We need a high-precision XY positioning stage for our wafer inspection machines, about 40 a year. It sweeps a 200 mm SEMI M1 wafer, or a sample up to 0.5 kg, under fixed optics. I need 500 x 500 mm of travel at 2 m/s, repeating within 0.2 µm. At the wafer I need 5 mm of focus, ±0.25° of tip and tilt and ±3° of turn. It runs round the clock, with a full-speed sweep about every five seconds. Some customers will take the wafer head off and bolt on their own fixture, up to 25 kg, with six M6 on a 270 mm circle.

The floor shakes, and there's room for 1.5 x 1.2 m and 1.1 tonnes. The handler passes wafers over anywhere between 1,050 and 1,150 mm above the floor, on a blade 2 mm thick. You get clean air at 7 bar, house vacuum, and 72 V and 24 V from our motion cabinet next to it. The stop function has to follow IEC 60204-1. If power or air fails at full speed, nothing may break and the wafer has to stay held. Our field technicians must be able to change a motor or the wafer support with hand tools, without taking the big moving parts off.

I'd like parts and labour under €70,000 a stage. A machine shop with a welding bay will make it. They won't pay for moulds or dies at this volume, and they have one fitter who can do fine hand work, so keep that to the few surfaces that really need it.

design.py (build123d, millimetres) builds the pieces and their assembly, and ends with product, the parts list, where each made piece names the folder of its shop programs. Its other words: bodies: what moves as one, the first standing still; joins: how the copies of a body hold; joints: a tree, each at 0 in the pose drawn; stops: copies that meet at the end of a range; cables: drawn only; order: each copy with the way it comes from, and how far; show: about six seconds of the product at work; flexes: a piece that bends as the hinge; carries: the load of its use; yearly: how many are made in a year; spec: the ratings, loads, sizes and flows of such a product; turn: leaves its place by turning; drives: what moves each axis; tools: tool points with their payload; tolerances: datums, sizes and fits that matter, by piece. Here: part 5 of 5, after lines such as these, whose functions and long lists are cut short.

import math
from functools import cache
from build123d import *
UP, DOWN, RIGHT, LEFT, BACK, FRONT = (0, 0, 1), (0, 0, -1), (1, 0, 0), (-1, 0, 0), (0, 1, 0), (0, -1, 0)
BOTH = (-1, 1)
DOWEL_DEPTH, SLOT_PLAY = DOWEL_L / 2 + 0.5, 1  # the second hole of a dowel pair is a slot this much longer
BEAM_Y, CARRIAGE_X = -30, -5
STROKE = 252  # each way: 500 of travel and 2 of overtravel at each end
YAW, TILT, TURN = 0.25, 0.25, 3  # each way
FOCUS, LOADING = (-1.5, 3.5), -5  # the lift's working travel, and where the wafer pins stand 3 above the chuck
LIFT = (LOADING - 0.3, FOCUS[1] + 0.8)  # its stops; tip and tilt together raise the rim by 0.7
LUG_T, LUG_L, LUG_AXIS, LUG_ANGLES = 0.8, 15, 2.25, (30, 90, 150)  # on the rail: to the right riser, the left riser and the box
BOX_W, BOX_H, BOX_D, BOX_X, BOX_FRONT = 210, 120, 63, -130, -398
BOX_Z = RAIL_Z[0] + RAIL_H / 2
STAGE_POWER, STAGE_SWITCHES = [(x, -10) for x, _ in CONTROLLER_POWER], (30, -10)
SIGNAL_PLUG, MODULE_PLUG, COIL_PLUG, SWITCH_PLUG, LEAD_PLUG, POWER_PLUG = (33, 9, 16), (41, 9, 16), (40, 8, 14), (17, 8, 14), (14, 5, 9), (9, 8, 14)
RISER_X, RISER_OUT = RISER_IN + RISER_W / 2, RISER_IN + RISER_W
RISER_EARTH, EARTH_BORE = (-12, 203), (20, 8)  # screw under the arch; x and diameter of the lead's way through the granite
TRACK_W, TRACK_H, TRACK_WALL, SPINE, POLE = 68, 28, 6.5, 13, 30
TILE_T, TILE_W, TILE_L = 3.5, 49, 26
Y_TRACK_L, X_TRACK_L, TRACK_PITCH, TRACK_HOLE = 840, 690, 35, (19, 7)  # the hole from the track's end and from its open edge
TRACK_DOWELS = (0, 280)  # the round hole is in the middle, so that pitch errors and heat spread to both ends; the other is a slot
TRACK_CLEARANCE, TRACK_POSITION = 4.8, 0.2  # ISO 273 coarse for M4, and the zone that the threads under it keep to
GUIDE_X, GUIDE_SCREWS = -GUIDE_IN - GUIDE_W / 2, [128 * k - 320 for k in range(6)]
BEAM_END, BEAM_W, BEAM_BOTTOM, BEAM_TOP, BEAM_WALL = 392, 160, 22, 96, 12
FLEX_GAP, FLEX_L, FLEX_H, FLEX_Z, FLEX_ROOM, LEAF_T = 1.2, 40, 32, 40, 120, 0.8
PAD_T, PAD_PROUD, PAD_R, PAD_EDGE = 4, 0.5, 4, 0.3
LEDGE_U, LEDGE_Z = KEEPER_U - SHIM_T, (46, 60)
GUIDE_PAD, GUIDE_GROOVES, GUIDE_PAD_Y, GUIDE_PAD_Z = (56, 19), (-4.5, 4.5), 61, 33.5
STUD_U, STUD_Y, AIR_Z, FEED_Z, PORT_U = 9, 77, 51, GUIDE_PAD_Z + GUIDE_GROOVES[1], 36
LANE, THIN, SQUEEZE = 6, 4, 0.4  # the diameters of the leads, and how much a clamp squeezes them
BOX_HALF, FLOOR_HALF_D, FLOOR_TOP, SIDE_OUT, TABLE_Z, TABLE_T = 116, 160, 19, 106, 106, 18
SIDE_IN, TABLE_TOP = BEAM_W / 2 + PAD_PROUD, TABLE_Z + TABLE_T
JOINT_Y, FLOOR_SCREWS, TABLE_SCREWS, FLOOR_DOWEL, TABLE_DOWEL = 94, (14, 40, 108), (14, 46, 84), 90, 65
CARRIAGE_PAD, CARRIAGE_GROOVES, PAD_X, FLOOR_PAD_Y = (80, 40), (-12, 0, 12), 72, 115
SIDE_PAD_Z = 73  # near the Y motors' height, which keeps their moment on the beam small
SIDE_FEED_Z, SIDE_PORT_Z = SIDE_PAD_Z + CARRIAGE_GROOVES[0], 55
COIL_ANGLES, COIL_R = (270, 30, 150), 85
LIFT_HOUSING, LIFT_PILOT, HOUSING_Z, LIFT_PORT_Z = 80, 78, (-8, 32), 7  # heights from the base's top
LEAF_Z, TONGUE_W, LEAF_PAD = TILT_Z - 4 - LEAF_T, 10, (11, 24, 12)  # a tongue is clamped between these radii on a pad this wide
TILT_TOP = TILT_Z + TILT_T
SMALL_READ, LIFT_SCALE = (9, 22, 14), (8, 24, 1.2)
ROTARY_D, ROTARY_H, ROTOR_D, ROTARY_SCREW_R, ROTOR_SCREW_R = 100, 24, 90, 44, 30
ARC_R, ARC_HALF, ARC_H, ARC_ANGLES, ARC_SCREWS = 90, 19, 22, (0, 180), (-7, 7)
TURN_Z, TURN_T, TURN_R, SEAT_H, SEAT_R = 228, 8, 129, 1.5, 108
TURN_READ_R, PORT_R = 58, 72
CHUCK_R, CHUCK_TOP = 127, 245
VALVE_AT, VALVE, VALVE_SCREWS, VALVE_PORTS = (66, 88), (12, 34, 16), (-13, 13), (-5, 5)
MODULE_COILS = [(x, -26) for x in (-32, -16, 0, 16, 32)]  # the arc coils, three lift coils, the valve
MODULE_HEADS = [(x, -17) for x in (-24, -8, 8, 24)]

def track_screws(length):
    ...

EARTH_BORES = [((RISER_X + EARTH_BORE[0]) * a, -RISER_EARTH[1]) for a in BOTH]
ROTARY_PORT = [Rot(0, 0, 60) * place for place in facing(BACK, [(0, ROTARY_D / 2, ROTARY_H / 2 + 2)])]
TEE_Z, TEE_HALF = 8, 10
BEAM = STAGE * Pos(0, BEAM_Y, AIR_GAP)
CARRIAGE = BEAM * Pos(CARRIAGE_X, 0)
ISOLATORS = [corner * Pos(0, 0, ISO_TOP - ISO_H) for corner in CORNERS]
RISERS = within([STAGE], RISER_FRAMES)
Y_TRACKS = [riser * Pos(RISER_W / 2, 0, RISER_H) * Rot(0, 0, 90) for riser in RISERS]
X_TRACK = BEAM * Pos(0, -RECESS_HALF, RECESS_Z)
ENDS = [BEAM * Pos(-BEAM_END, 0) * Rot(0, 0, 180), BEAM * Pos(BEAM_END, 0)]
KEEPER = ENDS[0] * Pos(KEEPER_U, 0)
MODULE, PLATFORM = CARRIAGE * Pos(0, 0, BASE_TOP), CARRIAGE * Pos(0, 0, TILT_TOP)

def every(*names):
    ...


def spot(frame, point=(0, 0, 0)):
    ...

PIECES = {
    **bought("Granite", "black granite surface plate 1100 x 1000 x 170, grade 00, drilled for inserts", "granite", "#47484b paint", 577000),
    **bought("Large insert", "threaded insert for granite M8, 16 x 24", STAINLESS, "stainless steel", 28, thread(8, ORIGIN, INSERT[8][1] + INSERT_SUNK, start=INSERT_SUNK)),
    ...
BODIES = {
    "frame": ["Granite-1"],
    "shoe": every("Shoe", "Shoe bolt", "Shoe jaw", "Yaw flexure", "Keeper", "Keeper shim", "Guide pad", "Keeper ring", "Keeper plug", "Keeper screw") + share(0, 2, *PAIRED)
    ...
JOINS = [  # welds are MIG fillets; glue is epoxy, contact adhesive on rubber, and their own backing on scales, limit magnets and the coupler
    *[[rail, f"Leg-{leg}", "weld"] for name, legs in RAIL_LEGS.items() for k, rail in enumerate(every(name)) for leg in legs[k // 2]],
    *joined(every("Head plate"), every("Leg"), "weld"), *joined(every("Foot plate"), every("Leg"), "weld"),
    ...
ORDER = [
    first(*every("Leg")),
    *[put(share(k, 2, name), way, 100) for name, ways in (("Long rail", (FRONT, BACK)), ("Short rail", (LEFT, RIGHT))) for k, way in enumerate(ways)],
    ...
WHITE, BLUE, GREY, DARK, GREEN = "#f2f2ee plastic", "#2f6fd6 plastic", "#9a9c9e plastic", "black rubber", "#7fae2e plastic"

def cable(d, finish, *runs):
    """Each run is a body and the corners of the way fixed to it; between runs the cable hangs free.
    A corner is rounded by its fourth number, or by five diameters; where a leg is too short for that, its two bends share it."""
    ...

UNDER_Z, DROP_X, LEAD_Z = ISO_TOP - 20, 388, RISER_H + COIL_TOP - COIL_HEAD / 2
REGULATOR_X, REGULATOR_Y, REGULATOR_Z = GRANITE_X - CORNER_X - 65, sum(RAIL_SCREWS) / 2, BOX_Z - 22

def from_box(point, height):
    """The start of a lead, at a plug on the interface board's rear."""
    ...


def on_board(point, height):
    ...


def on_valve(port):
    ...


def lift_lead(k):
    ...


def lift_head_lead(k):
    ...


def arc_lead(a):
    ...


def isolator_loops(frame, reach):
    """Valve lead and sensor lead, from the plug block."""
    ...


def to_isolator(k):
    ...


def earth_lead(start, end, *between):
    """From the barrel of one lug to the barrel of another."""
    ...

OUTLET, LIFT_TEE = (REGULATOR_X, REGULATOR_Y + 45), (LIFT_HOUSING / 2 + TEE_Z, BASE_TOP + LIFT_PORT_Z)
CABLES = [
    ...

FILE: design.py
    cable(THIN, BLUE, ("carriage", [(-TEE_HALF, *LIFT_TEE), (-26, *LIFT_TEE), (-26, 52, 172), (-10, 72, 172), (-10, 72, 184)]),
          ("platform", [(-10, 72, 192), (-10, 72, 211), (-38, 54, 211), spot(Pos(0, 0, TILT_TOP) * ROTARY_PORT[0], (TEE_HALF, 0, TEE_Z))])),
    cable(2, DARK, ("carriage", [on_board(MODULE_COILS[4], POWER_PLUG[2]), on_board(MODULE_COILS[4], 23), (58, 74, 165), (80, VALVE_AT[1], 165), (92, VALVE_AT[1], 165), (92, VALVE_AT[1], 144), (86, VALVE_AT[1], 144)])),
    cable(THIN, WHITE, ("carriage", [on_valve(0), (*on_valve(0)[:2], 169), (0, 86, 169), (0, 86, 182)]), ("platform", [(0, 86, 190), (0, 86, 205), (20, 97, 205), (28, 97, 205)]),
          ("chuck", [(28, PORT_R, TURN_Z - TEE_Z), (TEE_HALF, PORT_R, TURN_Z - TEE_Z)])),
    *[cable(2, DARK, *lift_lead(k)) for k in range(3)],
    *[cable(2, DARK, lift_head_lead(k)) for k in range(3)],
    *[cable(2, DARK, *arc_lead(a)) for a in BOTH],
    cable(2, DARK, ("carriage", [on_board(MODULE_HEADS[1], LEAD_PLUG[2]), on_board(MODULE_HEADS[1], 23), (-44, 48, 166), (-44, 0, 166), (-64, -14, 166), (-64, -38, 166), (-64, -38, 178)]),
          ("platform", [(-64, -38, 186), (-64, -38, 204), (-34, -TURN_READ_R, 204), (-SMALL_READ[1] / 2, -TURN_READ_R, 204)])),
    cable(THIN, GREY, ("frame", [*from_box(STAGE_SWITCHES, SWITCH_PLUG[2]), (BOX_X + STAGE_SWITCHES[0], -200, -342), (REGULATOR_X, REGULATOR_Y - 22, -330),
                                 (REGULATOR_X, REGULATOR_Y - 22, BOX_Z + 24)])),
    *[earth_lead((1 - k, 50), (4 + k, EARTH_BORE[0] - RISER_EARTH[0] - LUG_L), (80 * k + 35, y, UNDER_Z - 20), (x, y, UNDER_Z - 20)) for k, (x, y) in enumerate(EARTH_BORES)],
    earth_lead((2, 30), (3, 55), (0, -300, BOX_Z + 70)),
    *[to_isolator(k) for k in range(4)],
    *[loop for frame, reach in zip(ISOLATORS, (215, 215, 165, 215)) for loop in isolator_loops(frame, reach)],
]

Y_RANGE, X_RANGE = [-STROKE - BEAM_Y, STROKE - BEAM_Y], [-STROKE - CARRIAGE_X, STROKE - CARRIAGE_X]
MOTOR_RATED, MOTOR_PEAK, MOTOR_ARM = 87, 298, (RISER_OUT - TRACK_W + TILE_W / 2) / 1000  # N, N, m from the beam's middle
COIL_RATED, COIL_PEAK, ARC_RATED, ARC_PEAK = 25, 48, 8, 15  # N, at 1 A and at the amplifiers' limit of 1.9 A
TIP_ARM, TILT_ARM, TURN_ARM = 1.5 * COIL_R / 1000, math.sqrt(3) * COIL_R / 1000, 2 * ARC_R / 1000


def drive(joint, by, lever, rated, peak, speed, **more):
    return {"joint": joint, "by": by, "rated": round(lever * rated, 1), "peak": round(lever * peak, 1), "speed": speed, "brake": False, **more}


def track_seat(frame, length):
    """The drawing's limits for the threads under a magnet track, from its seat and its dowels; one jig drills them all."""
    def in_hole(x):
        return spot(frame, (x, SPINE / 2, -DOWEL_DEPTH / 2))

    return {"general": "ISO 2768-mK", "datums": [spot(frame, (0, SPINE, 0)), *map(in_hole, TRACK_DOWELS)],
            "features": [{"at": in_hole(x), "d": 4, "position": TRACK_POSITION} for x in track_screws(length)]}


product = {
    "name": "Planar XY air-bearing stage with wafer module",
    "yearly": 40,
    "pieces": PIECES,
    "bodies": BODIES,
    "joins": JOINS,

    "joints": [
        {"name": "Y", "type": "slide", "on": "frame", "moves": "shoe", "at": spot(BEAM, (GUIDE_X, 0, GUIDE_PAD_Z)), "axis": BACK, "range": Y_RANGE},
        {"name": "yaw", "type": "hinge", "on": "shoe", "moves": "beam", "at": spot(BEAM, (FLEX_L / 2 - BEAM_END, 0, FLEX_Z)), "axis": UP,
         "range": [-YAW, YAW], "flexes": "Yaw flexure-1"},
        {"name": "X", "type": "slide", "on": "beam", "moves": "carriage", "at": spot(CARRIAGE, (0, 0, SIDE_PAD_Z)), "axis": RIGHT, "range": X_RANGE},
        {"name": "lift", "type": "slide", "on": "carriage", "moves": "ram", "at": spot(MODULE, (0, 0, sum(HOUSING_Z) / 2)), "axis": UP, "range": list(LIFT)},
        {"name": "tip", "type": "hinge", "on": "ram", "moves": "gimbal", "at": spot(CARRIAGE, (0, 0, LEAF_Z + LEAF_T / 2)), "axis": RIGHT,
         "range": [-TILT, TILT], "flexes": "Gimbal leaf-1"},
        {"name": "tilt", "type": "hinge", "on": "gimbal", "moves": "platform", "at": spot(CARRIAGE, (0, 0, LEAF_Z + LEAF_T / 2)), "axis": BACK,
         "range": [-TILT, TILT], "flexes": "Gimbal leaf-1"},
        {"name": "turn", "type": "hinge", "on": "platform", "moves": "chuck", "at": spot(PLATFORM, (0, 0, ROTARY_H / 2)), "axis": UP, "range": [-TURN, TURN]},
    ],
    # The controller brakes before the limits, and on a stop or a power cut. If it or its buffer fails at 2 m/s, the shorted windings slow an axis to 1.6 m/s;
    # one shock absorber then stops X, and two stop Y, of which the one nearer the carriage takes most.
    "stops": [
        {"joint": "Y", "at": Y_RANGE[0], "between": ["Striker-2", "Y shock absorber-2"]},
        {"joint": "Y", "at": Y_RANGE[1], "between": ["Striker-1", "Y shock absorber-1"]},
        {"joint": "X", "at": X_RANGE[0], "between": ["Coil bracket-1", "X shock absorber-1"]},
        {"joint": "X", "at": X_RANGE[1], "between": ["Coil bracket-1", "X shock absorber-2"]},
        *[{"joint": "yaw", "at": YAW * b, "between": [buffer, "Shoe-1"]} for b, buffer in zip(BOTH, every("Yaw buffer"))],
        *[{"joint": "lift", "at": end, "between": ["Tilt plate-1", "Encoder post-1"]} for end in LIFT],
    ],
    # Both side motors push Y and their difference is yaw; all three voice coils share lift, tip and tilt; both arc motors turn.
    # Each drive names one of its motors and is rated for all of them
    "drives": [
        drive("Y", ["Y magnet track-1", "Motor coil-1"], 2, MOTOR_RATED, MOTOR_PEAK, 2000, **{"with": "yaw"}),
        drive("yaw", ["Y magnet track-2", "Motor coil-2"], 2 * MOTOR_ARM, MOTOR_RATED, MOTOR_PEAK, 1, **{"with": "Y"}),
        drive("X", ["X magnet track-1", "Motor coil-3"], 1, MOTOR_RATED, MOTOR_PEAK, 2000),
        drive("lift", ["Voice coil magnet-1", "Voice coil-1"], 3, COIL_RATED, COIL_PEAK, 50, **{"with": "tip"}),
        drive("tip", ["Voice coil magnet-2", "Voice coil-2"], TIP_ARM, COIL_RATED, COIL_PEAK, 10, **{"with": "lift"}),
        drive("tilt", ["Voice coil magnet-3", "Voice coil-3"], TILT_ARM, COIL_RATED, COIL_PEAK, 10, **{"with": "lift"}),
        drive("turn", ["Arc magnet-1", "Arc coil-1"], TURN_ARM, ARC_RATED, ARC_PEAK, 30),
    ],
    "tools": [
        {"on": "Carriage table-1", "at": spot(CARRIAGE, (0, 0, TABLE_TOP)), "payload_kg": 25},  # module and wafer included
        {"on": "Chuck-1", "at": spot(CARRIAGE, (0, 0, CHUCK_TOP)), "payload_kg": 0.5},
    ],
    "carries": [{"on": ["Carriage table-1"], "newtons": 250}],
    "tolerances": {"Riser": track_seat(RISERS[1].inverse() * Y_TRACKS[1], Y_TRACK_L), "Beam": track_seat(BEAM.inverse() * X_TRACK, X_TRACK_L)},
    "cables": CABLES,
    "order": ORDER,
    "show": [
        {"move": {"Y": Y_RANGE[0] + 20, "X": X_RANGE[0] + 20, "lift": LOADING}, "seconds": 1},
        {"move": {"lift": FOCUS[1], "tip": TILT, "tilt": -TILT, "turn": TURN, "yaw": YAW}, "seconds": 0.6},
        {"move": {"lift": 0, "tip": 0, "tilt": 0, "turn": 0, "yaw": 0}, "seconds": 0.4},
        {"move": {"X": X_RANGE[1] - 20}, "seconds": 0.8},
        {"move": {"Y": -BEAM_Y}, "seconds": 0.5},
        {"move": {"X": X_RANGE[0] + 20}, "seconds": 0.8},
        {"move": {"Y": Y_RANGE[1] - 20}, "seconds": 0.5},
        {"move": {"X": X_RANGE[1] - 20}, "seconds": 0.8},
        {"move": {"X": 0, "Y": 0}, "seconds": 0.8},
    ],
    "spec": {
        "grams": 900000,  # both estimated: 700 kg of stage, 200 kg of stand and isolators
        "volts": 72,
        "flows": [  # from a fitting through the drillings to a floor pad and to a keeper pad
            {"of": "air", "bar": 5.5, "in": spot(CARRIAGE, (PAD_X, SIDE_OUT - 5, SIDE_PORT_Z)), "out": spot(CARRIAGE, (PAD_X, JOINT_Y, PAD_T + 2)), "bore": 2},
            {"of": "air", "bar": 5.5, "in": spot(ENDS[0], (PORT_U, STUD_Y, LEDGE_Z[1] - 5)), "out": spot(KEEPER, (PAD_T + 1, STUD_Y, FEED_Z)), "bore": 2},
        ],
    },
}
